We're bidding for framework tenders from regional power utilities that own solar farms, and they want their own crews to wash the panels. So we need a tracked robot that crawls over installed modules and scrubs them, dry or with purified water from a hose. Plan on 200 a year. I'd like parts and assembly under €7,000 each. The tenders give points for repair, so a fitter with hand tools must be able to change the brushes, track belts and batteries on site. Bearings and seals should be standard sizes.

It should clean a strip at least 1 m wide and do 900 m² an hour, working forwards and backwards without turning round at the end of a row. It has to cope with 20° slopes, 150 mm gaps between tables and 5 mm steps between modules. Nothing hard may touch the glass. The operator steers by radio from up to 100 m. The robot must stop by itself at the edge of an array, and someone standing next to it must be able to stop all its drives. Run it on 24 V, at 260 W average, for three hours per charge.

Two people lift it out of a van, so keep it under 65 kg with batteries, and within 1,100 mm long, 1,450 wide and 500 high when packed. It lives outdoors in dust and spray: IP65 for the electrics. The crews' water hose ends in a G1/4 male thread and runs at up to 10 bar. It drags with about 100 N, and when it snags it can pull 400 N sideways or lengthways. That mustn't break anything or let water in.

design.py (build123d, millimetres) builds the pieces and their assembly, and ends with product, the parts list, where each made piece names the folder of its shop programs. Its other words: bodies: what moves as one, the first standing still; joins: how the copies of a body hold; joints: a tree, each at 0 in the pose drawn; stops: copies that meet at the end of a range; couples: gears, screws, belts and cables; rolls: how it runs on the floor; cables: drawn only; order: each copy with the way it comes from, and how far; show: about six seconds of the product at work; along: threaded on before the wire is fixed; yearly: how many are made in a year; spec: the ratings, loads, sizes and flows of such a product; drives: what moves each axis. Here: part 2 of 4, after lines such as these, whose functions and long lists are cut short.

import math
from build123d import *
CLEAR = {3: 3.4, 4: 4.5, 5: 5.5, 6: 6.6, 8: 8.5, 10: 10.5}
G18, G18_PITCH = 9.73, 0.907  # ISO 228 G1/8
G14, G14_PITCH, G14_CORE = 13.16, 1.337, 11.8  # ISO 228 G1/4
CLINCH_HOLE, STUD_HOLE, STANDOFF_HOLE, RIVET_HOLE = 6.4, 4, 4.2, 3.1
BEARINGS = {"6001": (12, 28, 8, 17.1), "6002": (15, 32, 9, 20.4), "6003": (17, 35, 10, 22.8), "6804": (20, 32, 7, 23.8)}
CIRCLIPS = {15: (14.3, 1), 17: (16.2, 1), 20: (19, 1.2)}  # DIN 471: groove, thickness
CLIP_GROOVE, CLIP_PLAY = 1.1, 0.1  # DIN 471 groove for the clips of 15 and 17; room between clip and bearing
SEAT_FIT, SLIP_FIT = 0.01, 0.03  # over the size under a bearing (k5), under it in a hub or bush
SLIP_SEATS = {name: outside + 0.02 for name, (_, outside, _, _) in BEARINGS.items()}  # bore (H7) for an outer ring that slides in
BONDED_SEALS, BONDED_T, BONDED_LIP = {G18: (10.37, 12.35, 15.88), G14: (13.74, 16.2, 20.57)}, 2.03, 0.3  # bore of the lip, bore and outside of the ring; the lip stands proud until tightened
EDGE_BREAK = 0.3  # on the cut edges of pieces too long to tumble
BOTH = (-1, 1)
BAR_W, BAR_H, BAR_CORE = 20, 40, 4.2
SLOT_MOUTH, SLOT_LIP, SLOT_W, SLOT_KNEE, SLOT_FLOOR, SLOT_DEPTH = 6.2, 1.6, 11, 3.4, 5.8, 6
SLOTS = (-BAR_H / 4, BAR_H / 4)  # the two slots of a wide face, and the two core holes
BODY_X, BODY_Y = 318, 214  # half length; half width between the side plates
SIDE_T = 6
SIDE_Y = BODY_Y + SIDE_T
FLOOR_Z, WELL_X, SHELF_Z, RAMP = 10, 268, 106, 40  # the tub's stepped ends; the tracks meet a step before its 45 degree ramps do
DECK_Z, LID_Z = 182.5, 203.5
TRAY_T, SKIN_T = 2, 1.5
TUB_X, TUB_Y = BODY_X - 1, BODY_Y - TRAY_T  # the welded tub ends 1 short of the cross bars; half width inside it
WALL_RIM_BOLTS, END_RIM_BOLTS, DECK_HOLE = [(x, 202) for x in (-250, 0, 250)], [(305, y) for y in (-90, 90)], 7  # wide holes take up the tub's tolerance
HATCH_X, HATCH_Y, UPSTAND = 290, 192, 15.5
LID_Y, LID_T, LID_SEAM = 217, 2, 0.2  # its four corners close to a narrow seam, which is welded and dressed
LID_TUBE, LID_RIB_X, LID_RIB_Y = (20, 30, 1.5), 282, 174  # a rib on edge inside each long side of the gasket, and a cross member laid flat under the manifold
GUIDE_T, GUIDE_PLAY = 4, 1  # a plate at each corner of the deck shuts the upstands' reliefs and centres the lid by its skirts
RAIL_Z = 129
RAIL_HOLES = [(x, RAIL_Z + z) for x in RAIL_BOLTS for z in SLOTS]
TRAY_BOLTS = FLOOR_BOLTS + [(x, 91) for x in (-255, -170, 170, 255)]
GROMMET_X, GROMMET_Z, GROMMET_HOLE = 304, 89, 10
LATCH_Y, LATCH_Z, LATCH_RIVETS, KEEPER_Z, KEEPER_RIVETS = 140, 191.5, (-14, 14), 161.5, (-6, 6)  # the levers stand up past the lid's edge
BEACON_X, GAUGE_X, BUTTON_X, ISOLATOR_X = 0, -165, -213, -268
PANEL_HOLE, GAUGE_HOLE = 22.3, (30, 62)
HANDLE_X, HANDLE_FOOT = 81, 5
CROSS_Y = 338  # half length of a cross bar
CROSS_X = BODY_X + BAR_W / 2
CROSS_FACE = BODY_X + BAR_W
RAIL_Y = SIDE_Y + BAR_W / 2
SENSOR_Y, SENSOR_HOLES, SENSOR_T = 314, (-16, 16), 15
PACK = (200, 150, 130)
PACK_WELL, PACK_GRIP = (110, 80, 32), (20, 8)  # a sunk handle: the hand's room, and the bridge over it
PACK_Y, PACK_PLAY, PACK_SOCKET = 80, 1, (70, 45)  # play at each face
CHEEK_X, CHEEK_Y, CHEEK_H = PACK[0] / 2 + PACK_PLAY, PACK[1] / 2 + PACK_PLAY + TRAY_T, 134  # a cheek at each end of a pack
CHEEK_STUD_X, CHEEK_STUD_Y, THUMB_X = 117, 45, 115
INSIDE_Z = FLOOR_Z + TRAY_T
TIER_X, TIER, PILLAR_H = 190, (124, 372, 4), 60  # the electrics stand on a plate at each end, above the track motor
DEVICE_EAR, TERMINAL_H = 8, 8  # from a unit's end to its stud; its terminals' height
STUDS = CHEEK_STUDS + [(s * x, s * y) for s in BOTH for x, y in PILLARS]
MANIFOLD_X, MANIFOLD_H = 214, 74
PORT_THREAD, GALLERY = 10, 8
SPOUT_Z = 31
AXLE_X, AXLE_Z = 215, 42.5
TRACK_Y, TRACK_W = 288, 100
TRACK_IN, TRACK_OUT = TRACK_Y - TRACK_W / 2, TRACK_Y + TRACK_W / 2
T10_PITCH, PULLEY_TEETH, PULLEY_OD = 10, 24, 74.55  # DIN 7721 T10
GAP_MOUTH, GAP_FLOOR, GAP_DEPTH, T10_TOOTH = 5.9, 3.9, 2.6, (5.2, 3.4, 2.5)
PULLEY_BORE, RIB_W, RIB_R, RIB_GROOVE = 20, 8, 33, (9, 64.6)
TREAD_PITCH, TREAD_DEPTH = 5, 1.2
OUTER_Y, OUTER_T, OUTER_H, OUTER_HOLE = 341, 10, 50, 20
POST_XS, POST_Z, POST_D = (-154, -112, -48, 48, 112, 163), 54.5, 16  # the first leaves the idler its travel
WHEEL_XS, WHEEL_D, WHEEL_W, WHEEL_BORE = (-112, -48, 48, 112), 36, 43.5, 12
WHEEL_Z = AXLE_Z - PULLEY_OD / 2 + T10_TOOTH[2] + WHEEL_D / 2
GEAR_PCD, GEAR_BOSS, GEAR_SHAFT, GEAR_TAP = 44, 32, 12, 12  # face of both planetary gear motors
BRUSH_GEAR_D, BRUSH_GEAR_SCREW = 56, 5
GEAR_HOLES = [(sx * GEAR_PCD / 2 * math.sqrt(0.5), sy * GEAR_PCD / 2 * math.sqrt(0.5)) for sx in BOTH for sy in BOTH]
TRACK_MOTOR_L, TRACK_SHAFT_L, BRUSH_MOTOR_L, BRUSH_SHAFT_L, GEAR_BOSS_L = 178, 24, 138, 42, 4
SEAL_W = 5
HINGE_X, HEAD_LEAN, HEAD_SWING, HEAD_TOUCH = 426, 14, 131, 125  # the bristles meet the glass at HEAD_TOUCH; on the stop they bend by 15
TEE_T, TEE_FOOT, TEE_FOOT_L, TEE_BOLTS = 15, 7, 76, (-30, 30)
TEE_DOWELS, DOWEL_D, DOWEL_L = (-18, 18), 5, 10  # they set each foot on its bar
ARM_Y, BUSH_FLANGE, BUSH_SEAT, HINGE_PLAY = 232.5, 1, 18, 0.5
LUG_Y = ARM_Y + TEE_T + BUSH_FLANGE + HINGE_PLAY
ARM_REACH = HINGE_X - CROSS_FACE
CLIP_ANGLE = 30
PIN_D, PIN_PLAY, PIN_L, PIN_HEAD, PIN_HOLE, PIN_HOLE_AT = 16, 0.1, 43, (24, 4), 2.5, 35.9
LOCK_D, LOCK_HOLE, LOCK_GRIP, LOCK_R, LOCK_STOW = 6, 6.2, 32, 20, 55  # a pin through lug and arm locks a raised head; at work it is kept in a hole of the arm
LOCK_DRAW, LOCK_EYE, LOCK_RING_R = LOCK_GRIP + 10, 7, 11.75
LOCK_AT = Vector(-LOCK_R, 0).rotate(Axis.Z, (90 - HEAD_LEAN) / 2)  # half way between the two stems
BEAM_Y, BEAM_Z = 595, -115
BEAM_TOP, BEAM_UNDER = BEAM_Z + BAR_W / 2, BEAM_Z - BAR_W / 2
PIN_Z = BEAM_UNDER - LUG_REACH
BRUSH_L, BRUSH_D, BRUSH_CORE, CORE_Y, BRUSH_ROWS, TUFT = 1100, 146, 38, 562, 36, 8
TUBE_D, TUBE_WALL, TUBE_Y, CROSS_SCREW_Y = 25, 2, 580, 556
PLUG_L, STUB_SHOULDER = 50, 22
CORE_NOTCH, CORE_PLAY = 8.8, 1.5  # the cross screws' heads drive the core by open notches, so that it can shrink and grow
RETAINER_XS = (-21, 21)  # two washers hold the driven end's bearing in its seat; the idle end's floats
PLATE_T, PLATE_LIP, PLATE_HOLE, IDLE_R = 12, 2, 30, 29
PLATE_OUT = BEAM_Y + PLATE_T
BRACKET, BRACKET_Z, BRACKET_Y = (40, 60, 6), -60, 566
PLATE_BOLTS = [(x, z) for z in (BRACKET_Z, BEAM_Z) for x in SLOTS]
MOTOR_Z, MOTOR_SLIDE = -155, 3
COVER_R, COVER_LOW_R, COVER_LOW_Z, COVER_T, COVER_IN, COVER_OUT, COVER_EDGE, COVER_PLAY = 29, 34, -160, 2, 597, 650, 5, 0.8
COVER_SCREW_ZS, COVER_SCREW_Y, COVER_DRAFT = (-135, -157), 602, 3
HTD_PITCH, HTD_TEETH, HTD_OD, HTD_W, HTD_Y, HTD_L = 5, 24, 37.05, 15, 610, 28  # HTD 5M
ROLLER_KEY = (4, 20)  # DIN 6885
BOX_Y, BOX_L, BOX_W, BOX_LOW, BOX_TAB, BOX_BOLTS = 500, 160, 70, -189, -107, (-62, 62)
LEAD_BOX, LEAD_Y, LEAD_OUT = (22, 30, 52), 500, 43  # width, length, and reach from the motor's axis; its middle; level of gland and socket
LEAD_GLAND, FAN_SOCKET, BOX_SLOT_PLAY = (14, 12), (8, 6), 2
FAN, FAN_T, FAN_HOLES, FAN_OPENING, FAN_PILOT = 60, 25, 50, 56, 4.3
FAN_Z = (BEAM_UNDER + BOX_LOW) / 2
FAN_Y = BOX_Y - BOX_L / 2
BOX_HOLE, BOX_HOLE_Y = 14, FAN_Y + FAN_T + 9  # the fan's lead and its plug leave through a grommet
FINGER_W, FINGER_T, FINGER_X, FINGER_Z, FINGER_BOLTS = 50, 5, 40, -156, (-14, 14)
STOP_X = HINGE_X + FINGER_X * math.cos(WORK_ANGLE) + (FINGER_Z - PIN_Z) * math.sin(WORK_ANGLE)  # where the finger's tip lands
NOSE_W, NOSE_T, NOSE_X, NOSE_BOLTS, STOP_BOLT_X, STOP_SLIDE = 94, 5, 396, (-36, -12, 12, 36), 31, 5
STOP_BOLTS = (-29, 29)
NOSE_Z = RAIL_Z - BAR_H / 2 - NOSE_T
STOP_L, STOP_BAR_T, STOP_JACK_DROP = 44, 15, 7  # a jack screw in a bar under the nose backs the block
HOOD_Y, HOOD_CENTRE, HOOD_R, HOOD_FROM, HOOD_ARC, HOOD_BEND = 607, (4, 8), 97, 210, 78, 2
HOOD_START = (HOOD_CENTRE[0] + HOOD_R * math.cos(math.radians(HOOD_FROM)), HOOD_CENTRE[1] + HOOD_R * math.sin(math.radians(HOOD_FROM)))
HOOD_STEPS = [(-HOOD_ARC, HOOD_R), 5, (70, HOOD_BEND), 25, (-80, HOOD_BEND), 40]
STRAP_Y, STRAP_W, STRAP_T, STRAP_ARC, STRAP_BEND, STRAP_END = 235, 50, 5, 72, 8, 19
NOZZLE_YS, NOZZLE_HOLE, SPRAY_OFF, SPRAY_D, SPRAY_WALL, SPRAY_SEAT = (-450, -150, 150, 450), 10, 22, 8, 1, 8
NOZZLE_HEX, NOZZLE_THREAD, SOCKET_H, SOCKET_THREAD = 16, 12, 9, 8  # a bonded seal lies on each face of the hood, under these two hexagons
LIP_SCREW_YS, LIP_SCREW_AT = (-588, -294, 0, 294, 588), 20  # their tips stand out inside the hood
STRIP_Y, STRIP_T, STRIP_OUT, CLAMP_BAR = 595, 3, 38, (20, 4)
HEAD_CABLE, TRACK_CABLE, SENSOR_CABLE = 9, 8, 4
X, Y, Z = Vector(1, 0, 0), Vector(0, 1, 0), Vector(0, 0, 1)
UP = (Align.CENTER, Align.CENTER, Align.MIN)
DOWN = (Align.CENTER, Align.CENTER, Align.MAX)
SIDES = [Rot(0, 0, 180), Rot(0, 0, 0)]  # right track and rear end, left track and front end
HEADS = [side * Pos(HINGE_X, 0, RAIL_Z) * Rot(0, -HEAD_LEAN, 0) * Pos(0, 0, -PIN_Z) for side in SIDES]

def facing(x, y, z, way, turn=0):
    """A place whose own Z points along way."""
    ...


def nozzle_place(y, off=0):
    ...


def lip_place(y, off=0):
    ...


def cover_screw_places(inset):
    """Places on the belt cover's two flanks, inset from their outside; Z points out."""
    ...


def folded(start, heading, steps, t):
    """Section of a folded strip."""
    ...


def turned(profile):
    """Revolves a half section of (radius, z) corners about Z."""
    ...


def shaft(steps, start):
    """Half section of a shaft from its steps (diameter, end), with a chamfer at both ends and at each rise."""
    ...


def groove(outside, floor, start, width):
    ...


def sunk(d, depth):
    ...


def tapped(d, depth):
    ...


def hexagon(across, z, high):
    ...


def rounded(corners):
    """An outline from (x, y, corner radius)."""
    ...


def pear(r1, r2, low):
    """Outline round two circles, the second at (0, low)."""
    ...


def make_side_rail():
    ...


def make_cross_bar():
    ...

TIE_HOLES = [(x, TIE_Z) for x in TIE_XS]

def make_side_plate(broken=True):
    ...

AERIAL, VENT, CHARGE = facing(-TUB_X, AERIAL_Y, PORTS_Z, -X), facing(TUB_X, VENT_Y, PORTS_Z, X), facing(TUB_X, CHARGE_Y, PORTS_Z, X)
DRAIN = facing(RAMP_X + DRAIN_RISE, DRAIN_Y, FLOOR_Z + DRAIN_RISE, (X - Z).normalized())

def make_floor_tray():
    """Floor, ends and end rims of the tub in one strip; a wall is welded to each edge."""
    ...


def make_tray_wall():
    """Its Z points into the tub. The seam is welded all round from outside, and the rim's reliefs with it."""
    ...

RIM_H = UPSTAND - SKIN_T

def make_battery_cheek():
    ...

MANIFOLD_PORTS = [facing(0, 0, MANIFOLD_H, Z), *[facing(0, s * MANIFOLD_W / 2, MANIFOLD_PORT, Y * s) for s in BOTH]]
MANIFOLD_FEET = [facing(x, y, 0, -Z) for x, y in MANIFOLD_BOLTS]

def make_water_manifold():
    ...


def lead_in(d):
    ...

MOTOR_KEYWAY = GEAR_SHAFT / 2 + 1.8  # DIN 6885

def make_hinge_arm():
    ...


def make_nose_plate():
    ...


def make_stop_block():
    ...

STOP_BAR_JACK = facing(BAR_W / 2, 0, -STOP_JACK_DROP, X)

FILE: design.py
def make_stop_bar():
    with BuildPart() as bar:
        Box(BAR_W, NOSE_W, STOP_BAR_T, align=DOWN)
        with Locations(*[(0, y, 0) for y in NOSE_BOLTS]):
            sunk(CLEAR[5], STOP_BAR_T)
        with Locations(STOP_BAR_JACK):
            sunk(6, BAR_W)
    return bar.part


def make_stop_finger():
    t = FINGER_T
    with BuildPart() as finger:
        with BuildSketch(Plane.XZ):
            add(folded((-BAR_H / 2, BEAM_UNDER - t), 0, [BAR_H / 2 + FINGER_X - 2 * t, (-90, t), BEAM_UNDER - FINGER_Z - 2 * t], t))
        extrude(amount=FINGER_W / 2, both=True)
        with Locations(*[(x, y, BEAM_UNDER) for x in SLOTS for y in FINGER_BOLTS]):
            sunk(CLEAR[5], t)
    return finger.part


# ---------------------------------------------------------------- heads
def bearing_seat(depth):
    with Locations((0, 0, PLATE_T)):
        sunk(PLATE_HOLE, PLATE_T)
        sunk(SLIP_SEATS["6003"], depth)
        lead_in(SLIP_SEATS["6003"])
    with Locations(*[(x, z, PLATE_T) for x, z in PLATE_BOLTS]):
        sunk(CLEAR[5], PLATE_T)


def make_idle_plate():
    taper = math.atan2(IDLE_R - BAR_H / 2, -BEAM_UNDER)
    x, z = IDLE_R * math.cos(taper), -IDLE_R * math.sin(taper)
    with BuildPart() as plate:
        with BuildSketch() as outline:
            with BuildLine():
                ThreePointArc((x, z), (0, IDLE_R), (-x, z))
                Polyline((-x, z), (-BAR_H / 2, BEAM_UNDER), (BAR_H / 2, BEAM_UNDER), (x, z))
            make_face()
            fillet(outline.vertices().group_by(Axis.Y)[0], 1.5)
        extrude(amount=PLATE_T)
        bearing_seat(PLATE_T)  # bored through: the bearing floats, and the plate slips off it to change the brush
    return plate.part


DRIVE_PLATE = facing(0, BEAM_Y, 0, Y, 180)  # its own Y points up
COVER_TAP = 7


def make_drive_plate():
    inset = COVER_T + COVER_PLAY
    with BuildPart() as plate:
        with BuildSketch():
            add(pear(COVER_R - inset, COVER_LOW_R - inset, COVER_LOW_Z))
            with Locations((0, MOTOR_Z)):  # the motor slides to tension the belt
                SlotCenterToCenter(MOTOR_SLIDE, GEAR_BOSS + 0.3, rotation=90, mode=Mode.SUBTRACT)
                with Locations(*GEAR_HOLES):
                    SlotCenterToCenter(MOTOR_SLIDE, CLEAR[5], rotation=90, mode=Mode.SUBTRACT)
        extrude(amount=PLATE_T)
        bearing_seat(PLATE_T - PLATE_LIP)
        with Locations(*[(x, 0, PLATE_T) for x in RETAINER_XS]):
            sunk(3, PLATE_T)
        with Locations(*[DRIVE_PLATE.inverse() * place for place in cover_screw_places(COVER_T)]):
            tapped(3, COVER_TAP)
    return plate.part


def cover_form(inset, below=0):
    """The solid within the belt cover's outside (inset 0) or its inside, carried on below its rim."""
    grown = below * math.tan(math.radians(COVER_DRAFT)) - inset
    with BuildPart(mode=Mode.PRIVATE) as form:
        with BuildSketch(Plane.XY.offset(COVER_IN - BEAM_Y - below)):
            add(pear(COVER_R + grown, COVER_LOW_R + grown, COVER_LOW_Z))
        extrude(amount=COVER_OUT - COVER_IN - inset + below, taper=COVER_DRAFT)
        fillet(form.edges().group_by(Axis.Z)[-1], COVER_EDGE - inset)
    return form.part


def make_belt_cover():
    with BuildPart() as cover:
        add(cover_form(0))
        add(cover_form(COVER_T), mode=Mode.SUBTRACT)
        with Locations(*[DRIVE_PLATE.inverse() * place for place in cover_screw_places(-1)]):
            sunk(CLEAR[3], COVER_T + 2)
    return cover.part


def make_corner_bracket():
    foot, leg, t = BRACKET
    with BuildPart() as bracket:
        with BuildSketch():
            Polygon((0, 0), (foot, 0), (foot, t), (t, t), (t, leg), (0, leg), align=None)
        extrude(amount=BAR_H / 2, both=True)
        with Locations(*[facing(BEAM_Y - BRACKET_Y, t, z, Y) for z in SLOTS]):
            sunk(CLEAR[5], t)
        with Locations(*[facing(t, BRACKET_Z - BEAM_TOP, z, X) for z in SLOTS]):
            sunk(5, t)
    return bracket.part


def make_roller_tube():
    with BuildPart() as tube:
        Cylinder(TUBE_D / 2, 2 * TUBE_Y)
        Hole(TUBE_D / 2 - TUBE_WALL)
        with Locations(*[facing(TUBE_D / 2, 0, s * CROSS_SCREW_Y, X) for s in BOTH]):
            sunk(CLEAR[5], TUBE_D / 2)
    return tube.part


STUB_SEAT_Y = BEAM_Y + PLATE_LIP
STUB = [(TUBE_D - 2 * TUBE_WALL - 0.2, TUBE_Y), (TUBE_D, STUB_SEAT_Y - 7), (STUB_SHOULDER, STUB_SEAT_Y)]
IDLE_STUB = shaft([*STUB, (17 + SEAT_FIT, PLATE_OUT - 0.2)], TUBE_Y - PLUG_L)
DRIVE_STUB = shaft([*STUB, (17 + SEAT_FIT, HTD_Y), (12 - SLIP_FIT, HTD_Y + HTD_L)], TUBE_Y - PLUG_L)
STUB_TAP = 14


def make_idle_stub():
    with BuildPart() as stub:
        turned(IDLE_STUB)
        with Locations((0, 0, PLATE_OUT - 0.2)):
            tapped(6, STUB_TAP)
        with Locations(facing(TUBE_D / 2, 0, CROSS_SCREW_Y, X)):
            sunk(5, TUBE_D)
    return stub.part


ROLLER_KEY_Y = HTD_Y + 2 + ROLLER_KEY[1] / 2


def make_drive_stub():
    with BuildPart() as stub:
        turned(DRIVE_STUB)
        groove(17, CIRCLIPS[17][0], PLATE_OUT + CLIP_PLAY, CLIP_GROOVE)
        with Locations(facing(TUBE_D / 2, 0, CROSS_SCREW_Y, X)):
            sunk(5, TUBE_D)
        with BuildSketch(Plane((6, 0, ROLLER_KEY_Y), x_dir=Z, z_dir=X)):
            SlotOverall(*ROLLER_KEY[::-1])
        extrude(amount=-2.5, mode=Mode.SUBTRACT)
    return stub.part


def make_motor_box_half():
    t = SKIN_T
    steps = [BOX_TAB - BEAM_UNDER - t, (90, t), (BOX_W - BAR_H) / 2 - 4 * t, (-90, t), BEAM_UNDER - BOX_LOW - 4 * t, (-90, t), BOX_W / 2 - 2 * t]
    with BuildPart() as half:
        with BuildSketch(Plane.XZ):
            add(folded((BAR_H / 2, BOX_TAB), -90, steps, t))
        extrude(amount=BOX_L / 2, both=True)
        with Locations(*[facing(BAR_H / 2 + t, y, BEAM_Z, X) for y in BOX_BOLTS]):
            sunk(CLEAR[5], t)
        with Locations((0, BOX_HOLE_Y - BOX_Y, BOX_LOW + t)):
            sunk(BOX_HOLE, t)
        with BuildSketch(Plane.XY.offset(BOX_LOW)):
            with Locations((0, LEAD_Y - BOX_Y - LEAD_BOX[1] / 2 - BOX_SLOT_PLAY)):
                RectangleRounded(LEAD_BOX[0] + 2 * BOX_SLOT_PLAY, BOX_L, BOX_SLOT_PLAY, align=(Align.CENTER, Align.MIN))
        extrude(amount=t, mode=Mode.SUBTRACT)
    return half.part


def make_inner_box_half():
    with BuildPart() as half:
        add(make_motor_box_half())
        mirror(about=Plane.YZ, mode=Mode.REPLACE)
    return half.part


def make_fan_plate():
    with BuildPart() as plate:
        with BuildSketch():
            RectangleRounded(BOX_W, BEAM_UNDER - BOX_LOW, 2 * SKIN_T)
            Circle(FAN_OPENING / 2, mode=Mode.SUBTRACT)
            with GridLocations(FAN_HOLES, FAN_HOLES, 2, 2):
                Circle(CLEAR[5] / 2, mode=Mode.SUBTRACT)
        extrude(amount=SKIN_T)
    return plate.part


def make_hood(broken=True):
    with BuildPart() as hood:
        with BuildSketch(Plane.XZ):
            add(folded(HOOD_START, HOOD_FROM - 90, HOOD_STEPS, SKIN_T))
        extrude(amount=HOOD_Y, both=True)
        if broken:
            cut_faces = [face for face in hood.faces() if any(abs(edge.length - SKIN_T) < 1e-6 for edge in face.edges())]
            chamfer({edge for face in cut_faces for edge in face.edges() if edge.length > SKIN_T + 1e-6}, EDGE_BREAK)
        with Locations(*[nozzle_place(y, SKIN_T) for y in NOZZLE_YS]):
            sunk(NOZZLE_HOLE, SKIN_T)
        with Locations(*[lip_place(y, SKIN_T) for y in LIP_SCREW_YS]):
            sunk(CLEAR[4], SKIN_T)
    return hood.part


def make_hood_strap():
    turn = 270 - HOOD_FROM
    top = Vector(*HOOD_CENTRE) + Vector(HOOD_R, 0).rotate(Axis.Z, HOOD_FROM - STRAP_ARC)
    knee = (STRAP_BEND + STRAP_T) * math.tan(math.radians(turn / 2))
    slant = (HOOD_START[1] - BEAM_TOP) / math.sin(math.radians(turn))
    foot = STRAP_END - HOOD_START[0] - slant * math.cos(math.radians(turn))
    with BuildPart() as strap:
        with BuildSketch(Plane.XZ):
            add(folded((top.X, top.Y), HOOD_FROM - STRAP_ARC + 90, [(STRAP_ARC, HOOD_R - STRAP_T), slant - knee, (turn, STRAP_BEND), foot - knee], STRAP_T))
        extrude(amount=STRAP_W / 2, both=True)
        with Locations(*[(x, 0, BEAM_TOP + STRAP_T) for x in SLOTS]):
            sunk(CLEAR[5], STRAP_T)
    return strap.part


def make_clamp_bar():
    with BuildPart() as bar:
        Box(CLAMP_BAR[0], 2 * STRIP_Y, CLAMP_BAR[1], align=DOWN)
        with Locations(*[(0, y, 0) for y in LIP_SCREW_YS]):
            sunk(4, CLAMP_BAR[1])
    return bar.part


LONG_TUBE, SHORT_TUBE = NOZZLE_YS[3] - NOZZLE_YS[2] - 2 * SPRAY_SEAT, NOZZLE_YS[2] - 2 * SPRAY_SEAT


def make_spray_tube(length):
    with BuildPart() as tube:
        Cylinder(SPRAY_D / 2, length)
        Hole(SPRAY_D / 2 - SPRAY_WALL)
    return tube.part


def make_long_spray_tube():
    return make_spray_tube(LONG_TUBE)


def make_short_spray_tube():
    return make_spray_tube(SHORT_TUBE)


# ---------------------------------------------------------------- bought: fasteners
def make_screw(d, length, button=False):
    """ISO 4762 cap screw or ISO 7380 button screw."""
    wide, high, key = ({3: (5.7, 1.65, 2), 4: (7.6, 2.2, 2.5), 5: (9.5, 2.75, 3), 6: (10.5, 3.3, 4)} if button else {3: (5.5, 3, 2.5), 4: (7, 4, 3), 5: (8.5, 5, 4), 6: (10, 6, 5), 8: (13, 8, 6)})[d]
    with BuildPart() as screw:
        with BuildSketch(Plane.XZ):
            with BuildLine():
                Polyline((0, high), (0, -length), (0.4 * d, -length), (d / 2, 0.1 * d - length), (d / 2, 0), (wide / 2, 0), (wide / 2, 0.15 * high if button else 0.9 * high))
                if button:
                    RadiusArc((wide / 2, 0.15 * high), (0.65 * key, high), -0.6 * wide)
                    Line((0.65 * key, high), (0, high))
                else:
                    Polyline((wide / 2, 0.9 * high), (wide / 2 - 0.1 * high, high), (0, high))
            make_face()
        revolve(axis=Axis.Z)
        with BuildSketch(Plane.XY.offset(high)):
            RegularPolygon(key / 2, 6, major_radius=False)
        extrude(amount=-0.55 * high, mode=Mode.SUBTRACT)
    return screw.part


def make_countersunk_screw(d, length, key):
    """ISO 10642."""
    with BuildPart() as screw:
        turned([(0, -length), (0.4 * d, -length), (d / 2, 0.1 * d - length), (d / 2, -0.62 * d), (1.12 * d, 0), (0, 0)])
        with BuildSketch():
            RegularPolygon(key / 2, 6, major_radius=False)
        extrude(amount=-0.4 * d, mode=Mode.SUBTRACT)
    return screw.part


def make_hex_screw(d, length, across, high):
    """ISO 4017."""
    with BuildPart() as screw:
        turned([(0, -length), (0.4 * d, -length), (d / 2, 0.1 * d - length), (d / 2, 0), (0, 0)])
        hexagon(across, 0, high)
    return screw.part


def make_ring(bore, outside, thick):
    with BuildPart() as ring:
        Cylinder(outside / 2, thick, align=UP)
        Hole(bore / 2)
    return ring.part


def make_nut(d, across, high, collar=0):
    with BuildPart() as nut:
        hexagon(across, 0, high)
        if collar:
            Cylinder(0.47 * across, high + collar, align=UP)
        Hole(d / 2)
    return nut.part


def make_slot_nut():
    """For slot 6, M5; its shoulders bear on z = 0 and the slot runs along X."""
    with BuildPart() as nut:
        with BuildSketch(Plane.YZ):
            Polygon((-5, 0), (-5, -2.1), (-4, -3.1), (4, -3.1), (5, -2.1), (5, 0), (2.9, 0), (2.9, 1.3), (-2.9, 1.3), (-2.9, 0), align=None)
        extrude(amount=6.5, both=True)
        with Locations((4.6, 0, -3.1)):  # the sprung ball on the slot's floor keeps it where it is put; drawn as a stub
            Cylinder(1.2, SLOT_DEPTH - SLOT_LIP - 3.1, align=DOWN)
        Hole(2.5)
    return nut.part


def make_clinch_nut():
    with BuildPart() as nut:
        turned([(2.5, -0.9), (3.2, -0.9), (3.2, 0), (4.35, 0), (4.35, 2), (2.5, 2)])
    return nut.part


def make_blind_nut():
    """A clinch nut with a closed end."""
    with BuildPart() as nut:
        turned([(2.5, -0.9), (3.2, -0.9), (3.2, 0), (4.35, 0), (4.35, 3), (3.5, 3), (3.5, 10), (0, 10), (0, 8), (2.5, 8)])
    return nut.part


def make_pillar():
    with BuildPart() as pillar:
        hexagon(7, 0, PILLAR_H)
        with Locations(facing(0, 0, 0, -Z), facing(0, 0, PILLAR_H, Z)):
            sunk(4, 12)
    return pillar.part


def make_dowel():
    """ISO 2338."""
    with BuildPart() as dowel:
        turned(shaft([(DOWEL_D, DOWEL_L)], 0))
    return dowel.part


def make_lock_pin():
    """A detent pin; the sprung ball at its tip is drawn pushed in."""
    with BuildPart() as pin:
        turned(shaft([(LOCK_D, 0), (10, 2), (LOCK_D, 10)], -LOCK_GRIP - 7))
        with Locations(*[(s * 4.75, 0, 2) for s in BOTH]):
            Box(6, 8, 8, align=UP, mode=Mode.SUBTRACT)
        with Locations(facing(3, 0, LOCK_EYE, X)):
            sunk(2.5, 6)
    return pin.part


def make_lock_ring():
    with BuildPart() as ring:
        with Locations((0, LOCK_RING_R, LOCK_EYE)):
            Torus(LOCK_RING_R, 0.75)
    return ring.part


def make_stud():
    with BuildPart() as stud:
        turned([(0, 0), (2, 0), (2, 11.5), (1.55, 12), (0, 12)])
    return stud.part


def make_rivet(grip):
    """A 3 mm blind rivet, as set."""
    with BuildPart() as rivet:
        turned([(0, 0.4), (1, 0.4), (1, 1.3), (2, 1.05), (3.15, 0.45), (3.15, 0), (1.5, 0), (1.5, -grip), (2.15, -grip - 0.3), (2.15, -grip - 1.5), (1.4, -grip - 4), (0, -grip - 4.2)])
    return rivet.part


def make_thumb_screw():
    with BuildPart() as screw:
        turned([(0, -10), (2.5, -10), (2.5, 0), (5, 0), (5, 7.5), (10, 7.5), (10, 11.5), (0, 11.5)])
    return screw.part


def make_circlip(size):
    floor, thick = CIRCLIPS[size]
    with BuildPart() as clip:
        with BuildSketch():
            with Locations((0, 0.4)):
                Circle(floor / 2 + 2)
            with Locations((-3.6, -floor / 2 - 1.2), (3.6, -floor / 2 - 1.2)):
                Circle(2)
                Circle(0.85, mode=Mode.SUBTRACT)
            Circle(floor / 2, mode=Mode.SUBTRACT)
            Rectangle(3.2, size, align=(Align.CENTER, Align.MAX), mode=Mode.SUBTRACT)
        extrude(amount=thick)
    return clip.part


def make_e_clip():
    with BuildPart() as clip:
        with BuildSketch():
            Circle(9.25)
            Circle(4.5, mode=Mode.SUBTRACT)
            Rectangle(10, 7.65, align=(Align.MIN, Align.CENTER), mode=Mode.SUBTRACT)
        extrude(amount=1.1)
    return clip.part


def make_key(width, length):
    with BuildPart() as key:
        with BuildSketch():
            SlotOverall(length, width)
        extrude(amount=width)
    return key.part


def make_r_clip(wire=2, length=48):
    grip, loop, bend, y = (PIN_D + wire) / 2 + 0.05, 2.4 * wire, 2 * wire, 3.2 * wire
    x = math.sqrt((grip + bend) ** 2 - y ** 2)
    back = -x - math.sqrt((bend + loop) ** 2 - (y - loop) ** 2)
    f, g, tip = loop / (loop + bend), grip / (grip + bend), length + back - loop - wire / 2
    with BuildPart() as clip:
        with BuildLine() as path:
            Line((tip, 0), (back, 0))
            a = TangentArc((back, 0), (back + f * (-x - back), loop + f * (y - loop)), tangent=(-1, 0))
            b = TangentArc(a @ 1, (-g * x, g * y), tangent=a % 1)
            c = TangentArc(b @ 1, (g * x, g * y), tangent=b % 1)
            TangentArc(c @ 1, (x + 0.77 * bend, y - 0.64 * bend), tangent=c % 1)
        with BuildSketch(Plane((tip, 0, 0), z_dir=(-1, 0, 0))):
            Circle(wire / 2)
        sweep(path=path.line)
    return clip.part


# ---------------------------------------------------------------- bought: bearings, belts, motors, brushes
def ball_track(name, play, mode):
    """The row of balls as one ring, or with play the deep groove that it runs in."""
    bore, outside, wide, _ = BEARINGS[name]
    with Locations((0, 0, wide / 2)):
        Torus((bore + outside) / 4, 0.135 * (outside - bore) + play, mode=mode)


def make_inner_ring(name):
    bore, _, wide, shoulder = BEARINGS[name]
    with BuildPart() as ring:
        turned([(bore / 2, 0.3), (bore / 2 + 0.3, 0), (shoulder / 2, 0), (shoulder / 2, wide), (bore / 2 + 0.3, wide), (bore / 2, wide - 0.3)])
        ball_track(name, 0.08, Mode.SUBTRACT)
    return ring.part


def make_outer_ring(name):
    """With the balls and both seals."""
    _, outside, wide, shoulder = BEARINGS[name]
    r, lip = shoulder / 2 + 0.05, outside / 2 - 0.18 * (outside - shoulder)
    with BuildPart() as ring:
        turned([(r, 0.3), (lip, 0.3), (lip, 0), (outside / 2 - 0.3, 0), (outside / 2, 0.3), (outside / 2, wide - 0.3), (outside / 2 - 0.3, wide), (lip, wide), (lip, wide - 0.3), (r, wide - 0.3)])
        ball_track(name, 0, Mode.ADD)
    return ring.part


def make_hinge_bush():
    with BuildPart() as bush:
        turned([(8, BUSH_FLANGE), (12, BUSH_FLANGE), (12, 0), (BUSH_SEAT / 2 + 0.04, 0), (BUSH_SEAT / 2 + 0.04, -11), (8, -11)])
    return bush.part


def make_shaft_seal():
    with BuildPart() as seal:
        turned([(16.1, 0), (16.1, SEAL_W), (11.85, SEAL_W), (11.85, 1.5), (13, 1.5), (13.5, 3.5), (15, 3.5), (15, 0)])
    return seal.part


def belt_loop(centres, teeth, pitch, count, corners):
    """Polygon round two equal pulleys on the X axis: corners (along, radius) repeat count times."""
    r = teeth * pitch / (2 * math.pi)
    half = centres + math.pi * r

    def point(s, radius):
        way, s = (1, s) if s < half else (-1, s - half)
        a = max(s - centres, 0) / r
        return way * (min(s, centres) - centres / 2 + radius * math.sin(a)), way * radius * math.cos(a)

    return Wire.make_polygon([point((2 * half * k / count + s) % (2 * half), radius) for k in range(count) for s, radius in corners])


def make_track_belt():
    count, land = 4 * AXLE_X // T10_PITCH + PULLEY_TEETH, PULLEY_OD / 2 + 0.02
    root, tip, high = T10_TOOTH
    teeth = [(-root / 2, land), (-tip / 2, land - high), (tip / 2, land - high), (root / 2, land)]
    tread = [(-2, AXLE_Z - TREAD_DEPTH), (-1.5, AXLE_Z), (1.5, AXLE_Z), (2, AXLE_Z - TREAD_DEPTH)]
    back = belt_loop(2 * AXLE_X, PULLEY_TEETH, T10_PITCH, count * T10_PITCH // TREAD_PITCH, tread)
    inside = belt_loop(2 * AXLE_X, PULLEY_TEETH, T10_PITCH, count, teeth)
    with BuildPart() as belt:
        extrude(Pos(0, 0, -TRACK_W / 2) * Face(back, [inside]), amount=TRACK_W, dir=Z, clean=False)
        with BuildSketch(Plane.XY.offset(-RIB_W / 2)):  # guide rib
            SlotCenterToCenter(2 * AXLE_X, PULLEY_OD + 2)
            SlotCenterToCenter(2 * AXLE_X, 2 * RIB_R, mode=Mode.SUBTRACT)
        extrude(amount=RIB_W, clean=False)
    return belt.part


def make_brush_belt():
    land, half = HTD_OD / 2 + 0.02, [(0.58, 1.94), (1.07, 1.61), (1.44, 0.97), (1.8, 0)]
    teeth = [(-s, land - deep) for s, deep in half[::-1]] + [(s, land - deep) for s, deep in half]
    with BuildPart() as belt:
        with BuildSketch(Plane.XY.offset(-HTD_W / 2)):
            SlotCenterToCenter(-MOTOR_Z, HTD_OD + 3.5)
            add(Face(belt_loop(-MOTOR_Z, HTD_TEETH, HTD_PITCH, -2 * MOTOR_Z // HTD_PITCH + HTD_TEETH, teeth)), mode=Mode.SUBTRACT)
        extrude(amount=HTD_W, clean=False)
    return belt.part


SET_SCREWS = [facing(12.5, 0, 4, X), facing(0, 11, 4, Y)]  # one on the key, one on the shaft


def make_brush_pulley():
    with BuildPart() as pulley:
        turned([(6, 0), (13.5, 0), (13.5, 8), (21, 8), (21, 9.5), (HTD_OD / 2, 9.5), (HTD_OD / 2, 26.5), (21, 26.5), (21, HTD_L), (6, HTD_L)])
        with BuildSketch(Plane.XY.offset(9.5)):
            with PolarLocations(HTD_OD / 2, HTD_TEETH):
                SlotOverall(4.4, 3.2)
        extrude(amount=17, mode=Mode.SUBTRACT)
        Box(MOTOR_KEYWAY, 4, HTD_L, align=(Align.MIN, Align.CENTER, Align.MIN), mode=Mode.SUBTRACT)
        with Locations(facing(14, 0, 4, X), facing(0, 14, 4, Y)):
            sunk(5, 14)
    return pulley.part


def make_set_screw(d, length, dog=0):
    """ISO 4026, or ISO 4028 with a dog point."""
    with BuildPart() as screw:
        Cylinder(d / 2, length - dog, align=DOWN)
        Cylinder((d - 1.5) / 2, length, align=DOWN)
        with BuildSketch():
            RegularPolygon(d / 4, 6, major_radius=False)
        extrude(amount=-2.5, mode=Mode.SUBTRACT)
    return screw.part


def make_gear_motor(d, screw, length, gearbox, brake):
    """Planetary gearbox, brushless motor with Hall sensors and, on the tracks, a brake; the face is z = 0."""
    r = d / 2
    tail = [(r - 1, brake - length), (r - 3, brake - length)] if brake else []
    with BuildPart() as motor:
        turned([(0, -20), (GEAR_SHAFT / 2 + 0.05, -20), (GEAR_SHAFT / 2 + 0.05, GEAR_BOSS_L), (GEAR_BOSS / 2, GEAR_BOSS_L), (GEAR_BOSS / 2, 0), (r, 0), (r, -gearbox), (r - 1, -gearbox - 1),
                *tail, (r - 3 if brake else r - 1, 2 - length), (r - 5, -length), (0, -length)])
        with Locations(*GEAR_HOLES):
            sunk(screw, GEAR_TAP)
    return motor.part


def make_brush_motor():
    wide, long, out = LEAD_BOX
    with BuildPart() as motor:
        add(make_gear_motor(BRUSH_GEAR_D, BRUSH_GEAR_SCREW, BRUSH_MOTOR_L, 48, 0))
        with Locations((0, 0, LEAD_Y - BEAM_Y)):  # terminal box, with the lead's gland toward the shaft and a keyed M8 socket for the fan behind
            Box(out, wide, long, align=(Align.MIN, Align.CENTER, Align.CENTER))
            for s, (d, reach) in zip(BOTH, (FAN_SOCKET, LEAD_GLAND)):
                with Locations(facing(LEAD_OUT, 0, s * long / 2, Z * s)):
                    Cylinder(d / 2, reach, align=UP)
    return motor.part


def make_gear_shaft(length, key):
    """The output shaft with its key."""
    with BuildPart() as output:
        turned(shaft([(GEAR_SHAFT, length)], -19.9))
        with BuildSketch(Plane((3.5, 0, length - 2 - key / 2), x_dir=Z, z_dir=X)):
            SlotOverall(key, 4)
        extrude(amount=4)
    return output.part


def make_brush_core():
    with BuildPart() as core:
        Cylinder(BRUSH_CORE / 2, 2 * CORE_Y)
        Hole(TUBE_D / 2 + 0.15)
        with BuildSketch(Plane.YZ):
            with Locations(*[(0, s * CORE_Y) for s in BOTH]):
                SlotCenterToCenter(2 * (CORE_Y - CROSS_SCREW_Y + CORE_PLAY), CORE_NOTCH, rotation=90)
        extrude(amount=BRUSH_CORE / 2, mode=Mode.SUBTRACT)
    return core.part


def make_bristles():
    with BuildPart() as bristles:  # soft filaments, drawn unbent and as one solid
        Cylinder(BRUSH_D / 2, BRUSH_L)
        Hole(BRUSH_CORE / 2)
        with BuildSketch():  # the air between the rows of tufts, which fan out and close up at the rim
            with PolarLocations(0, BRUSH_ROWS):
                Polygon((BRUSH_CORE / 2 + 1, -0.8), (BRUSH_D / 2 - 12, -4), (BRUSH_D / 2 - 2, 0), (BRUSH_D / 2 - 12, 4), (BRUSH_CORE / 2 + 1, 0.8), align=None)
        extrude(amount=BRUSH_L / 2 - TUFT, both=True, mode=Mode.SUBTRACT)
        with BuildSketch(Plane.XY.offset(BRUSH_L / 2 - TUFT - 1), Plane.XY.offset(-BRUSH_L / 2)):  # the last ring of tufts spreads sideways
            with PolarLocations(BRUSH_CORE / 2 + 4, BRUSH_ROWS):
                Polygon((0, 0), (BRUSH_D / 2, -1.4), (BRUSH_D / 2, 1.4), align=None)
        extrude(amount=TUFT + 1, mode=Mode.SUBTRACT)
    return bristles.part


def make_strip_brush():
    with BuildPart() as strip:  # soft filaments, drawn unbent and as one solid
        with BuildSketch():
            with Locations((-CLAMP_BAR[0] / 2, 0)):
                Rectangle(CLAMP_BAR[0] / 2 + HOOD_STEPS[5] - LIP_SCREW_AT + STRIP_OUT, 2 * STRIP_Y, align=(Align.MIN, Align.CENTER))
            with Locations(*[(0, y) for y in LIP_SCREW_YS]):
                Circle(CLEAR[4] / 2, mode=Mode.SUBTRACT)
        extrude(amount=-STRIP_T)
    return strip.part

def make_fan():
    with BuildPart() as fan:
        with BuildSketch():
            RectangleRounded(FAN, FAN, 4)
            Circle(FAN / 2 - 1.5, mode=Mode.SUBTRACT)
            with GridLocations(FAN_HOLES, FAN_HOLES, 2, 2):
                Circle(FAN_PILOT / 2, mode=Mode.SUBTRACT)
        extrude(amount=FAN_T)
        Cylinder(13, FAN_T, align=UP)
        with Locations((0, 0, FAN_T - 1.5)):
            Box(FAN - 2, 3, 3)
            Box(3, FAN - 2, 3)
        with Locations(*[Rot(0, 0, 360 * k / 7) * Pos(19, 0, 11) * Rot(45, 0, 0) for k in range(7)]):
            Box(15, 16, 1)
    return fan.part


def make_fan_guard(wire=1.6):
    with BuildPart() as guard:
        with BuildSketch():
            for turn in (45, -45):
                Rectangle(FAN_HOLES * math.sqrt(2), wire, rotation=turn)
            with GridLocations(FAN_HOLES, FAN_HOLES, 2, 2):
                Circle(2.6 + wire)
                Circle(2.6, mode=Mode.SUBTRACT)
        extrude(amount=wire)
        with Locations((0, 0, 1.2 * wire)):
            for r in (6, 12.5, 19, 25.5):
                Torus(r, wire / 2)
    return guard.part


# ---------------------------------------------------------------- bought: water
def push_in(places):
    """Legs of a push-in fitting for 8 mm tube, each pointing along its place's Z."""
    with Locations(*places):
        Cylinder(6.5, 24, align=UP)
        with Locations((0, 0, 9)):
            Cylinder(7.5, 12, align=UP)
    with Locations(*places):
        Cylinder(3, 24, align=UP, mode=Mode.SUBTRACT)
        with Locations((0, 0, 24)):
            sunk(SPRAY_D - 0.08, 24 - SPRAY_SEAT)  # the collet grips the tube


def make_fitting_socket():
    with BuildPart() as socket:
        hexagon(NOZZLE_HEX, 0, SOCKET_H)
        with Locations((0, 0, SOCKET_H)):  # the barbed spigot
            Cylinder(4, 5, align=UP)
        with Locations((0, 0, SOCKET_H + 2.5)):
            Cone(4.6, 4, 2.5, align=UP)
        Hole(2.9)
        Cylinder(G18 / 2, SOCKET_THREAD, align=UP, mode=Mode.SUBTRACT)
    return socket.part


def make_nozzle_fitting(ways):
    """The plastic body, which comes fitted over the spigot of its brass socket."""
    with BuildPart() as fitting:
        with Locations((0, 0, SOCKET_H)):
            Cylinder(6, SPRAY_OFF + 7 - SOCKET_H, align=UP)
        push_in([facing(0, 0, SPRAY_OFF, Y * way) for way in ways])
        Cylinder(2.9, SPRAY_OFF + 2, align=UP, mode=Mode.SUBTRACT)
        add(make_fitting_socket(), mode=Mode.SUBTRACT)
    return fitting.part


def make_seal_ring(size):
    """The steel of a bonded seal for an ISO 228 thread."""
    return make_ring(*BONDED_SEALS[size][1:], BONDED_T)


def make_seal_lip(size):
    """Its rubber, drawn free."""
    r, web = BONDED_SEALS[size][0] / 2, BONDED_SEALS[size][1] / 2 - 0.01
    half = [(r, 0.3 * BONDED_T), (r + (web - r) / 4, -BONDED_LIP), (r + (web - r) / 2, -BONDED_LIP), (web, 0)]
    with BuildPart() as lip:
        turned(half + [(x, BONDED_T - z) for x, z in half[::-1]])
    return lip.part


def make_feed_tee():
    with BuildPart() as tee:
        push_in([facing(0, 0, 0, way) for way in (Y, -Y, Z)])
    return tee.part


def make_nozzle():
    with BuildPart() as nozzle:
        turned([(0, -10), (3.5, -10), (5, -8), (5, -5), (G18 / 2, -5), (G18 / 2, NOZZLE_THREAD), (0, NOZZLE_THREAD)])
        hexagon(NOZZLE_HEX, -5, 5)
        with Locations((0, 0, NOZZLE_THREAD)):
            sunk(5, NOZZLE_THREAD + 7)
            sunk(1.2, NOZZLE_THREAD + 10)
        with Locations((0, 0, -10)):
            Box(1.2, 12, 3, mode=Mode.SUBTRACT)
    return nozzle.part


def make_hose_fitting():
    with BuildPart() as fitting:
        turned([(0, -7), (G14 / 2, -7), (G14 / 2, 0), (6.9, 0), (6.9, 21), (0, 21)])
        hexagon(16, 0, 5.5)
        with Locations((0, 0, 21)):
            sunk(6, 28)
            sunk(SPRAY_D, 18.5)
    return fitting.part


def make_swivel_stem():
    with BuildPart() as stem:
        turned([(0, -PORT_THREAD), (G14 / 2, -PORT_THREAD), (G14 / 2, 0), (8, 0), (8, 18), (10, 18), (10, 22), (8, 22), (8, SPOUT_Z - 4), (0, SPOUT_Z - 4)])
        hexagon(22, 0, 10)
        Hole(GALLERY / 2)
    return stem.part


def make_swivel_head():
    with BuildPart() as head:
        turned([(8.03, 10.1), (18, 10.1), (18, 45), (15, 48), (0, 48), (0, SPOUT_Z + 5), (8.03, SPOUT_Z + 5), (8.03, 22.05), (10.05, 22.05), (10.05, 17.95), (8.03, 17.95)])
        with Locations(facing(10, 0, SPOUT_Z, X)):
            Cylinder(9, 32, align=UP)
        with Locations(facing(42, 0, SPOUT_Z, X)):
            sunk(GALLERY, 42)
            sunk(G14, PORT_THREAD)  # ISO 228 G1/4 for the supply hose
    return head.part


# ---------------------------------------------------------------- bought: fittings of the body
def make_bar_cap():
    with BuildPart() as cap:
        with BuildSketch():
            RectangleRounded(BAR_W, BAR_H, 1.5)
        extrude(amount=2.5)
        with Locations(*[(0, y) for y in SLOTS]):
            Cylinder(BAR_CORE / 2 + 0.04, 6, align=DOWN)
    return cap.part


def make_handle():
    with BuildPart() as handle:
        with BuildSketch(Plane.XZ):
            add(rounded([(-74, 0, 0), (-60, 0, 0), (-42, 31, 10), (42, 31, 10), (60, 0, 0), (74, 0, 0), (50, 44, 16), (-50, 44, 16)]))
        extrude(amount=10, both=True)
        with BuildSketch():
            with Locations((-HANDLE_X + 7, 0), (HANDLE_X - 7, 0)):
                RectangleRounded(28, 34, 5)
            with GridLocations(2 * HANDLE_X, BAR_H / 2, 2, 2):
                Circle(CLEAR[5] / 2, mode=Mode.SUBTRACT)
        extrude(amount=HANDLE_FOOT)
    return handle.part


def make_latch_base():
    with BuildPart() as base:
        with BuildSketch():
            RectangleRounded(38, 18, 3)
            with Locations(*[(x, 0) for x in LATCH_RIVETS]):
                Circle(RIVET_HOLE / 2, mode=Mode.SUBTRACT)
        extrude(amount=1)
        with Locations((0, 6, 1)):
            Box(12, 6, 6, align=UP)
        with Locations(facing(0, 6, 5, X)):
            Cylinder(1.5, 15)
    return base.part


BAIL_T, HOOK_Y = 2.5, -6
BAIL_Y = LATCH_Z - KEEPER_Z + HOOK_Y


def make_latch_lever():
    """The lever with its bail, shut."""
    with BuildPart() as lever:
        with Locations((0, -5, 2)):
            Box(15, 32, 7, align=UP)
            Box(12.4, 32, 6, align=UP, mode=Mode.SUBTRACT)
        with BuildSketch(Plane.XY.offset(2.5)):
            Rectangle(14.8 + 2 * BAIL_T, BAIL_Y + BAIL_T, align=(Align.CENTER, Align.MIN))
            Rectangle(14.8, BAIL_Y, align=(Align.CENTER, Align.MIN), mode=Mode.SUBTRACT)
        extrude(amount=BAIL_T)
        with Locations(facing(0, 6, 5, X)):
            Cylinder(1.53, 20, mode=Mode.SUBTRACT)
    return lever.part


def make_latch_keeper():
    with BuildPart() as keeper:
        with BuildSketch():
            with Locations((0, -2)):
                RectangleRounded(20, 13, 2)
            with Locations(*[(x, 0) for x in KEEPER_RIVETS]):
                Circle(RIVET_HOLE / 2, mode=Mode.SUBTRACT)
        extrude(amount=1)
        with BuildSketch(Plane.YZ):
            with Locations((HOOK_Y, 1)):
                Polygon((-2, 0), (0, 0), (0, 5.2), (2, 5.2), (2, 6.7), (-2, 6.7), align=None)
        extrude(amount=6, both=True)
    return keeper.part


def make_grommet(hole, bore, panel):
    r = hole / 2
    with BuildPart() as grommet:
        turned([(bore / 2, 1.5), (r + 1.5, 1.5), (r + 1.5, 0), (r, 0), (r, -panel), (r + 0.8, -panel), (r - 0.5, -panel - 1.5), (bore / 2, -panel - 1.5)])
    return grommet.part


def make_vent():
    with BuildPart() as vent:
        turned([(0, -8), (6, -8), (6, 0), (8, 0), (8, 6), (6.5, 7.5), (0, 7.5)])
        hexagon(17, 0, 3.5)
    return vent.part


def make_gland(d, cable):
    with BuildPart() as gland:
        turned([(0, -8), (d / 2, -8), (d / 2, 0), (d / 2 + 1, 0), (d / 2 + 1, 17), (cable / 2 + 1, 22), (0, 22)])
        hexagon(d + 3, 0, 5)
        hexagon(d + 3, 7, 8)
        Hole(cable / 2 + 0.1)
    return gland.part


# ---------------------------------------------------------------- bought: electrics
def make_panel_unit(profile, stem):
    """A unit for a 22 mm panel hole: its outline above the lid, and a threaded stem below."""
    with BuildPart() as unit:
        turned([(0, -stem), (11, -stem), (11, 0), *profile])
    return unit.part


BEACON_D, BEACON_BASE = 50, 27


def make_beacon_dome():
    with BuildPart() as dome:
        with BuildSketch(Plane.XZ):
            with BuildLine():
                Polyline((0, BEACON_D / 2 + 4), (0, 0), (BEACON_D / 2, 0), (BEACON_D / 2, 4))
                RadiusArc((BEACON_D / 2, 4), (0, BEACON_D / 2 + 4), -BEACON_D / 2)
            make_face()
        revolve(axis=Axis.Z)
    return dome.part


def make_isolator():
    with BuildPart() as switch:
        add(make_panel_unit([(21, 0), (21, 5), (17, 8), (17, 15), (14, 17), (0, 17)], 30))
        with BuildSketch(Plane.XY.offset(5)):
            SlotOverall(50, 14)
        extrude(amount=8)
    return switch.part


def make_gauge():
    w, long = GAUGE_HOLE
    with BuildPart() as gauge:
        Box(w + 5, long + 5, 2.5, align=UP)
        with Locations((0, 0, 2.5)):
            Box(w - 10, long - 18, 0.8, align=DOWN, mode=Mode.SUBTRACT)
        Box(w - 0.4, long - 0.4, 14, align=DOWN)
        with BuildSketch(Plane.YZ):  # two sprung barbs
            for s in BOTH:
                Polygon((s * (long / 2 - 1), -LID_T), (s * (long / 2 + 0.5), -LID_T), (s * (long / 2 - 1), -10), align=None)
        extrude(amount=4, both=True)
        with Locations(*[(0, s * (long / 2 - 2.2), -0.5) for s in BOTH]):
            Box(w, 2, 11.5, align=DOWN, mode=Mode.SUBTRACT)
    return gauge.part


def make_aerial():
    with BuildPart() as aerial:
        turned([(0, -11), (3.175, -11), (3.175, 0), (5.5, 0), (5.5, 10), (4.5, 12), (4, 32), (0, 34)])
    return aerial.part


def make_charge_socket():
    """With its cap screwed on."""
    with BuildPart() as socket:
        turned([(0, -12), (8, -12), (8, 0), (11, 0), (11, 3), (8, 3), (8, 5), (10, 5), (10, 15), (8.5, 16.5), (0, 16.5)])
    return socket.part


def make_edge_sensor():
    with BuildPart() as sensor:
        with BuildSketch():
            with Locations((0, -7)):
                RectangleRounded(48, 30, 3)
            with Locations(*[(x, 0) for x in SENSOR_HOLES]):
                Circle(CLEAR[5] / 2, mode=Mode.SUBTRACT)
        extrude(amount=SENSOR_T)
        with Locations(facing(0, -22, SENSOR_T / 2, -Y)):  # the transducer looks down
            Cylinder(6.5, 3, align=UP)
    return sensor.part


def make_inline_connector():
    bore = HEAD_CABLE / 2 + 0.1
    with BuildPart() as connector:
        turned([(bore, -52), (6, -52), (9, -30), (9, -9), (13, -9), (13, 9), (9, 9), (9, 16), (6, 26), (bore, 26)])
    return connector.part


def make_battery():
    with BuildPart() as pack:
        Box(*PACK, align=UP)
        fillet(pack.edges(), 4)
        with Locations((0, 0, PACK[2])):  # sunk handle
            Box(*PACK_WELL, align=DOWN, mode=Mode.SUBTRACT)
            Box(PACK_WELL[0], *PACK_GRIP, align=DOWN)
        with Locations((*PACK_SOCKET, PACK[2])):  # keyed socket
            Box(24, 14, 10, align=UP)
    return pack.part


def make_device(size, terminals):
    """A box on a foot with two ears, and its terminals (x, y, length, width) on top."""
    ears = size[0] + 2 * DEVICE_EAR
    with BuildPart() as device:
        with BuildSketch():
            RectangleRounded(ears + 11, min(size[1], 30), 3)
            with GridLocations(ears, 0, 2, 1):
                Circle(CLEAR[4] / 2, mode=Mode.SUBTRACT)
        extrude(amount=TRAY_T)
        Box(*size, align=UP)
        for x, y, long, wide in terminals:
            with Locations((x, y, size[2])):
                Box(long, wide, TERMINAL_H, align=UP)
    return device.part


# ---------------------------------------------------------------- where the copies stand
def on_slot(x, y, z, out, along):
    """A screw's place on a face of the profile, over a slot."""
    return Location(Plane((x, y, z), x_dir=along, z_dir=out))


def lifted(places, by):
    return [place * Pos(0, 0, by) for place in places]


def both(frames, piece, *places):
    """The piece at each place, in each of the frames."""
    return [frame * place * piece for frame in frames for place in places or [Pos()]]


HANDLE_SPOTS = [on_slot(s * HANDLE_X, SIDE_Y + BAR_W, RAIL_Z + z, Y, X) for s in BOTH for z in SLOTS]
ARM_SPOTS = [on_slot(CROSS_FACE, s * ARM_Y + y, RAIL_Z + z, X, Y) for s in BOTH for y in TEE_BOLTS for z in SLOTS]
SENSOR_SPOTS = [on_slot(CROSS_FACE, s * SENSOR_Y + y, RAIL_Z + SLOTS[1], X, Y) for s in BOTH for y in SENSOR_HOLES]
NOSE_SPOTS = [on_slot(CROSS_X, y, RAIL_Z - BAR_H / 2, -Z, Y) for y in NOSE_BOLTS]
BRACKET_SPOTS = [on_slot(x, s * BRACKET_Y, BEAM_TOP, Z, Y) for s in BOTH for x in SLOTS]
STRAP_SPOTS = [on_slot(x, s * STRAP_Y, BEAM_TOP, Z, Y) for s in BOTH for x in SLOTS]
LUG_SPOTS = [on_slot(x, s * LUG_Y + y, BEAM_UNDER, -Z, Y) for s in BOTH for y in TEE_BOLTS for x in SLOTS]
FINGER_SPOTS = [on_slot(x, y, BEAM_UNDER, -Z, Y) for y in FINGER_BOLTS for x in SLOTS]
BOX_SPOTS = [on_slot(s * BAR_H / 2, BOX_Y + y, BEAM_Z, X * s, Y) for s in BOTH for y in BOX_BOLTS]
RAIL_SPOTS = [facing(x, SIDE_Y + BAR_W, z, Y) for x, z in RAIL_HOLES]
TRAY_SPOTS = [facing(x, SIDE_Y, z, Y) for x, z in TRAY_BOLTS]
DECK_SPOTS = [Pos(x, y, DECK_Z) for x, y in WALL_RIM_BOLTS + END_RIM_BOLTS]
STOP_SPOTS = [Pos(STOP_X - STOP_BOLT_X, y, NOSE_Z + NOSE_T) for y in STOP_BOLTS]
HATCH_CORNERS = [Pos(s * HATCH_X, HATCH_Y, DECK_Z + RIM_H / 2) * Rot(0, 0, turn) * facing(0, 0, 0, Y) for s, turn in zip(BOTH, (90, 0))]
LID_GUIDES = [Pos(0, 0, DECK_Z + GUIDE_T / 2) * Rot(turn, 0, 0) for turn in (0, 180)]
MANIFOLD = Pos(MANIFOLD_X, 0, LID_Z)
SWIVEL_SEAT = MANIFOLD * MANIFOLD_PORTS[0] * Pos(0, 0, BONDED_T)
PANEL = [Pos(x, 0, LID_Z) for x in (BEACON_X, BUTTON_X, ISOLATOR_X)]
CHEEK_TOP = INSIDE_Z + CHEEK_H
DRIVE, IDLER = facing(AXLE_X, 0, AXLE_Z, Y), facing(-AXLE_X, 0, AXLE_Z, Y)
TIES = [facing(x, 0, z, Y) for x, z in TIE_HOLES]
POSTS = [facing(x, 0, POST_Z, Y) for x in POST_XS]
OUTER_PLATE = facing(0, OUTER_Y + OUTER_T, AXLE_Z, -Y)
ROAD_WHEELS = [facing(x, TRACK_Y, WHEEL_Z, Y * s) for x in WHEEL_XS for s in BOTH]
IDLER_BEARINGS = lifted([IDLER], TRACK_IN) + lifted([IDLER], TRACK_OUT - BEARINGS["6002"][2])
PINS = [facing(0, s * (LUG_Y + TEE_T / 2), PIN_Z, -Y * s, -CLIP_ANGLE * s) for s in BOTH]
ARMS = [facing(HINGE_X, s * ARM_Y, RAIL_Z, Y * s) for s in BOTH]
LUGS = [facing(0, s * LUG_Y, PIN_Z, Y * s, 90 * s) for s in BOTH]
LOCKS = [head * facing(LOCK_AT.Y, s * (LUG_Y + TEE_T / 2), PIN_Z - LOCK_AT.X, Y * s, 90 - s * (90 - HEAD_LEAN))
         for head, s in zip(HEADS, BOTH)]  # both on the left side, their rings hanging down
STOP_BAR = Pos(CROSS_X, 0, NOSE_Z)
ROLLER = facing(0, 0, 0, Y, 90)
ROLLER_ENDS = [ROLLER * Rot(180, 0, 0), ROLLER]  # idle end, driven end
END_PLATES = [facing(0, -BEAM_Y, 0, -Y), DRIVE_PLATE]
BRUSH_MOTOR = facing(0, BEAM_Y, MOTOR_Z, Y, 90)
BRUSH_PULLEYS = [ROLLER * Pos(0, 0, HTD_Y), BRUSH_MOTOR * Pos(0, 0, HTD_Y - BEAM_Y)]
MOTOR_SPOTS = [BRUSH_MOTOR * Pos(x, y, PLATE_T) for x, y in GEAR_HOLES]  # hexagon heads: a spanner reaches them under the belt
RETAINERS = [DRIVE_PLATE * Pos(x, 0, PLATE_T) for x in RETAINER_XS]
FAN_FACE = facing(0, FAN_Y, FAN_Z, -Y)
FAN_SPOTS = [FAN_FACE * Pos(sx * FAN_HOLES / 2, sy * FAN_HOLES / 2) for sx in BOTH for sy in BOTH]
NOZZLES = [nozzle_place(y, -BONDED_T) for y in NOZZLE_YS]
NOZZLE_SEALS = NOZZLES + lifted(NOZZLES, BONDED_T + SKIN_T)  # inside the hood, then outside
TEES = [nozzle_place(y, SKIN_T + BONDED_T) for y in NOZZLE_YS[1:3]]
ELBOWS = [nozzle_place(y, SKIN_T + BONDED_T) * Rot(0, 0, turn) for y, turn in zip(NOZZLE_YS[::3], (0, 180))]
SPRAY_LINE = SKIN_T + BONDED_T + SPRAY_OFF
FEED_TEE = nozzle_place(0, SPRAY_LINE) * Rot(0, -54, 0)


def key_place(floor, z):
    return Location(Plane((floor, 0, z), x_dir=Z, z_dir=X))


if __name__ == "__main__":
    slot_nut, clinch_nut, blind_nut, panel_nut, end_washer = make_slot_nut(), make_clinch_nut(), make_blind_nut(), make_nut(22, 27, 4), make_ring(8.4, 16, 1.6)
    m5_washer, stud, m4_nut, dowel = make_ring(5.3, 10, 1), make_stud(), make_nut(4, 7, 3.2, 1.8), make_dowel()
    m5x10, m5x12, m5x20, m5x25 = (make_screw(5, length) for length in (10, 12, 20, 25))
    assembly = Compound(children=[
        Pos() * make_floor_tray(),  # Floor tray-1
        *both(SIDES, make_tray_wall(), facing(0, BODY_Y, 0, -Y)),  # Tray wall
        *both(SIDES, blind_nut, *[facing(x, TUB_Y, z, -Y) for x, z in TRAY_BOLTS + RAIL_HOLES]),  # Tray nut
        *both(SIDES, blind_nut, *[place * facing(0, 0, -SKIN_T - TRAY_T, -Z) for place in DECK_SPOTS]),  # Deck nut
        *both([Pos()], stud, *[Pos(x, y, FLOOR_Z) for x, y in STUDS]),  # Floor stud
        DRAIN * facing(0, 0, -TRAY_T, -Z) * clinch_nut,  # Drain nut-1
        DRAIN * make_ring(5.7, 10, 1),  # Drain seal-1
        DRAIN * Pos(0, 0, 1) * make_screw(5, 6),  # Drain screw-1
        VENT * make_vent(),  # Vent-1
        VENT * Pos(0, 0, -TRAY_T - 5) * make_nut(12, 17, 5),  # Vent nut-1
        CHARGE * make_charge_socket(),  # Charge socket-1
        CHARGE * Pos(0, 0, -TRAY_T - 3) * make_nut(16, 19, 3),  # Charge socket nut-1
        *both(SIDES, make_side_plate(), facing(0, SIDE_Y, 0, -Y)),  # Side plate
        *both(SIDES, m5x12, *TRAY_SPOTS),  # Tray screw
        *both(SIDES, make_grommet(GROMMET_HOLE, SENSOR_CABLE + 1, SIDE_T), *[facing(s * GROMMET_X, SIDE_Y, GROMMET_Z, Y) for s in BOTH]),  # Grommet
        *both(SIDES, make_side_rail(), facing(0, RAIL_Y, RAIL_Z, X)),  # Side rail
        *both(SIDES, slot_nut, *lifted(HANDLE_SPOTS, -SLOT_LIP)),  # Rail nut
        *both(SIDES, make_ring(5.3, 15, 2), *RAIL_SPOTS),  # Rail washer
        *both(SIDES, make_screw(5, 35), *lifted(RAIL_SPOTS, 2)),  # Rail screw
        *both(SIDES, make_handle(), facing(0, SIDE_Y + BAR_W, RAIL_Z, Y)),  # Handle
        *both(SIDES, m5x10, *lifted(HANDLE_SPOTS, HANDLE_FOOT)),  # Handle screw
        *both(SIDES, make_cross_bar(), facing(CROSS_X, 0, RAIL_Z, -Y)),  # Cross bar
        *both(SIDES, slot_nut, *lifted(ARM_SPOTS + SENSOR_SPOTS + NOSE_SPOTS, -SLOT_LIP)),  # Cross bar nut
        *both(SIDES, m5x25, *[facing(CROSS_FACE - SLOT_DEPTH, s * RAIL_Y, RAIL_Z + z, X) for s in BOTH for z in SLOTS]),  # Cross bar screw
        *both(SIDES, make_bar_cap(), *[facing(CROSS_X, s * CROSS_Y, RAIL_Z, Y * s) for s in BOTH]),  # Bar cap
        *both(SIDES, make_hinge_arm(), *ARMS),  # Hinge arm
        *both(SIDES, dowel, *[arm * facing(TEE_FOOT - ARM_REACH, 0, z, -X) for arm in ARMS for z in TEE_DOWELS]),  # Arm dowel
        *both(SIDES, make_hinge_bush(), *[facing(HINGE_X, s * (ARM_Y + TEE_T / 2), RAIL_Z, Y * s) for s in BOTH]),  # Hinge bush
        *both(SIDES, m5x12, *lifted(ARM_SPOTS, TEE_FOOT)),  # Arm screw
        *both(SIDES, make_edge_sensor(), *[facing(CROSS_FACE, s * SENSOR_Y, RAIL_Z + SLOTS[1], X) for s in BOTH]),  # Edge sensor
        *both(SIDES, make_screw(5, 20, button=True), *lifted(SENSOR_SPOTS, SENSOR_T)),  # Sensor screw
        *both(SIDES, make_nose_plate(), Pos(0, 0, NOSE_Z)),  # Nose plate
        *both(SIDES, make_stop_bar(), STOP_BAR),  # Stop bar
        *both(SIDES, m5x25, *lifted(NOSE_SPOTS, NOSE_T + STOP_BAR_T)),  # Nose screw
        *both(SIDES, make_hex_screw(6, 40, 10, 4), facing(STOP_X - STOP_L - 4, 0, NOSE_Z - STOP_JACK_DROP, X)),  # Depth screw
        *both(SIDES, make_nut(6, 10, 5.2), STOP_BAR * STOP_BAR_JACK),  # Depth nut
        *both(SIDES, make_stop_block(), facing(STOP_X, 0, NOSE_Z, -Y)),  # Stop block
        *both(SIDES, make_ring(6.4, 12, 1.6), *STOP_SPOTS),  # Stop washer
        *both(SIDES, make_screw(6, 20), *lifted(STOP_SPOTS, 1.6)),  # Stop screw
        MANIFOLD * make_water_manifold(),  # Water manifold-1
        *both([MANIFOLD], m5x12, *lifted(MANIFOLD_FEET, LID_T + LID_TUBE[2])),  # Manifold screw
        *both([MANIFOLD], make_hose_fitting(), *MANIFOLD_PORTS[1:]),  # Hose fitting
        MANIFOLD * MANIFOLD_PORTS[0] * make_seal_ring(G14),  # Swivel seal ring-1
        MANIFOLD * MANIFOLD_PORTS[0] * make_seal_lip(G14),  # Swivel seal lip-1
        SWIVEL_SEAT * make_swivel_stem(),  # Swivel stem-1
        SWIVEL_SEAT * make_swivel_head(),  # Swivel head-1

        *both(SIDES, make_battery_cheek(), *[Pos(CHEEK_X, s * PACK_Y, INSIDE_Z) for s in BOTH]),  # Battery cheek
        *both(SIDES, clinch_nut, *[facing(THUMB_X, s * PACK_Y, CHEEK_TOP - TRAY_T, -Z) for s in BOTH]),  # Cheek nut
        *both([Pos()], make_battery(), *[Pos(0, s * PACK_Y, INSIDE_Z) for s in BOTH]),  # Battery
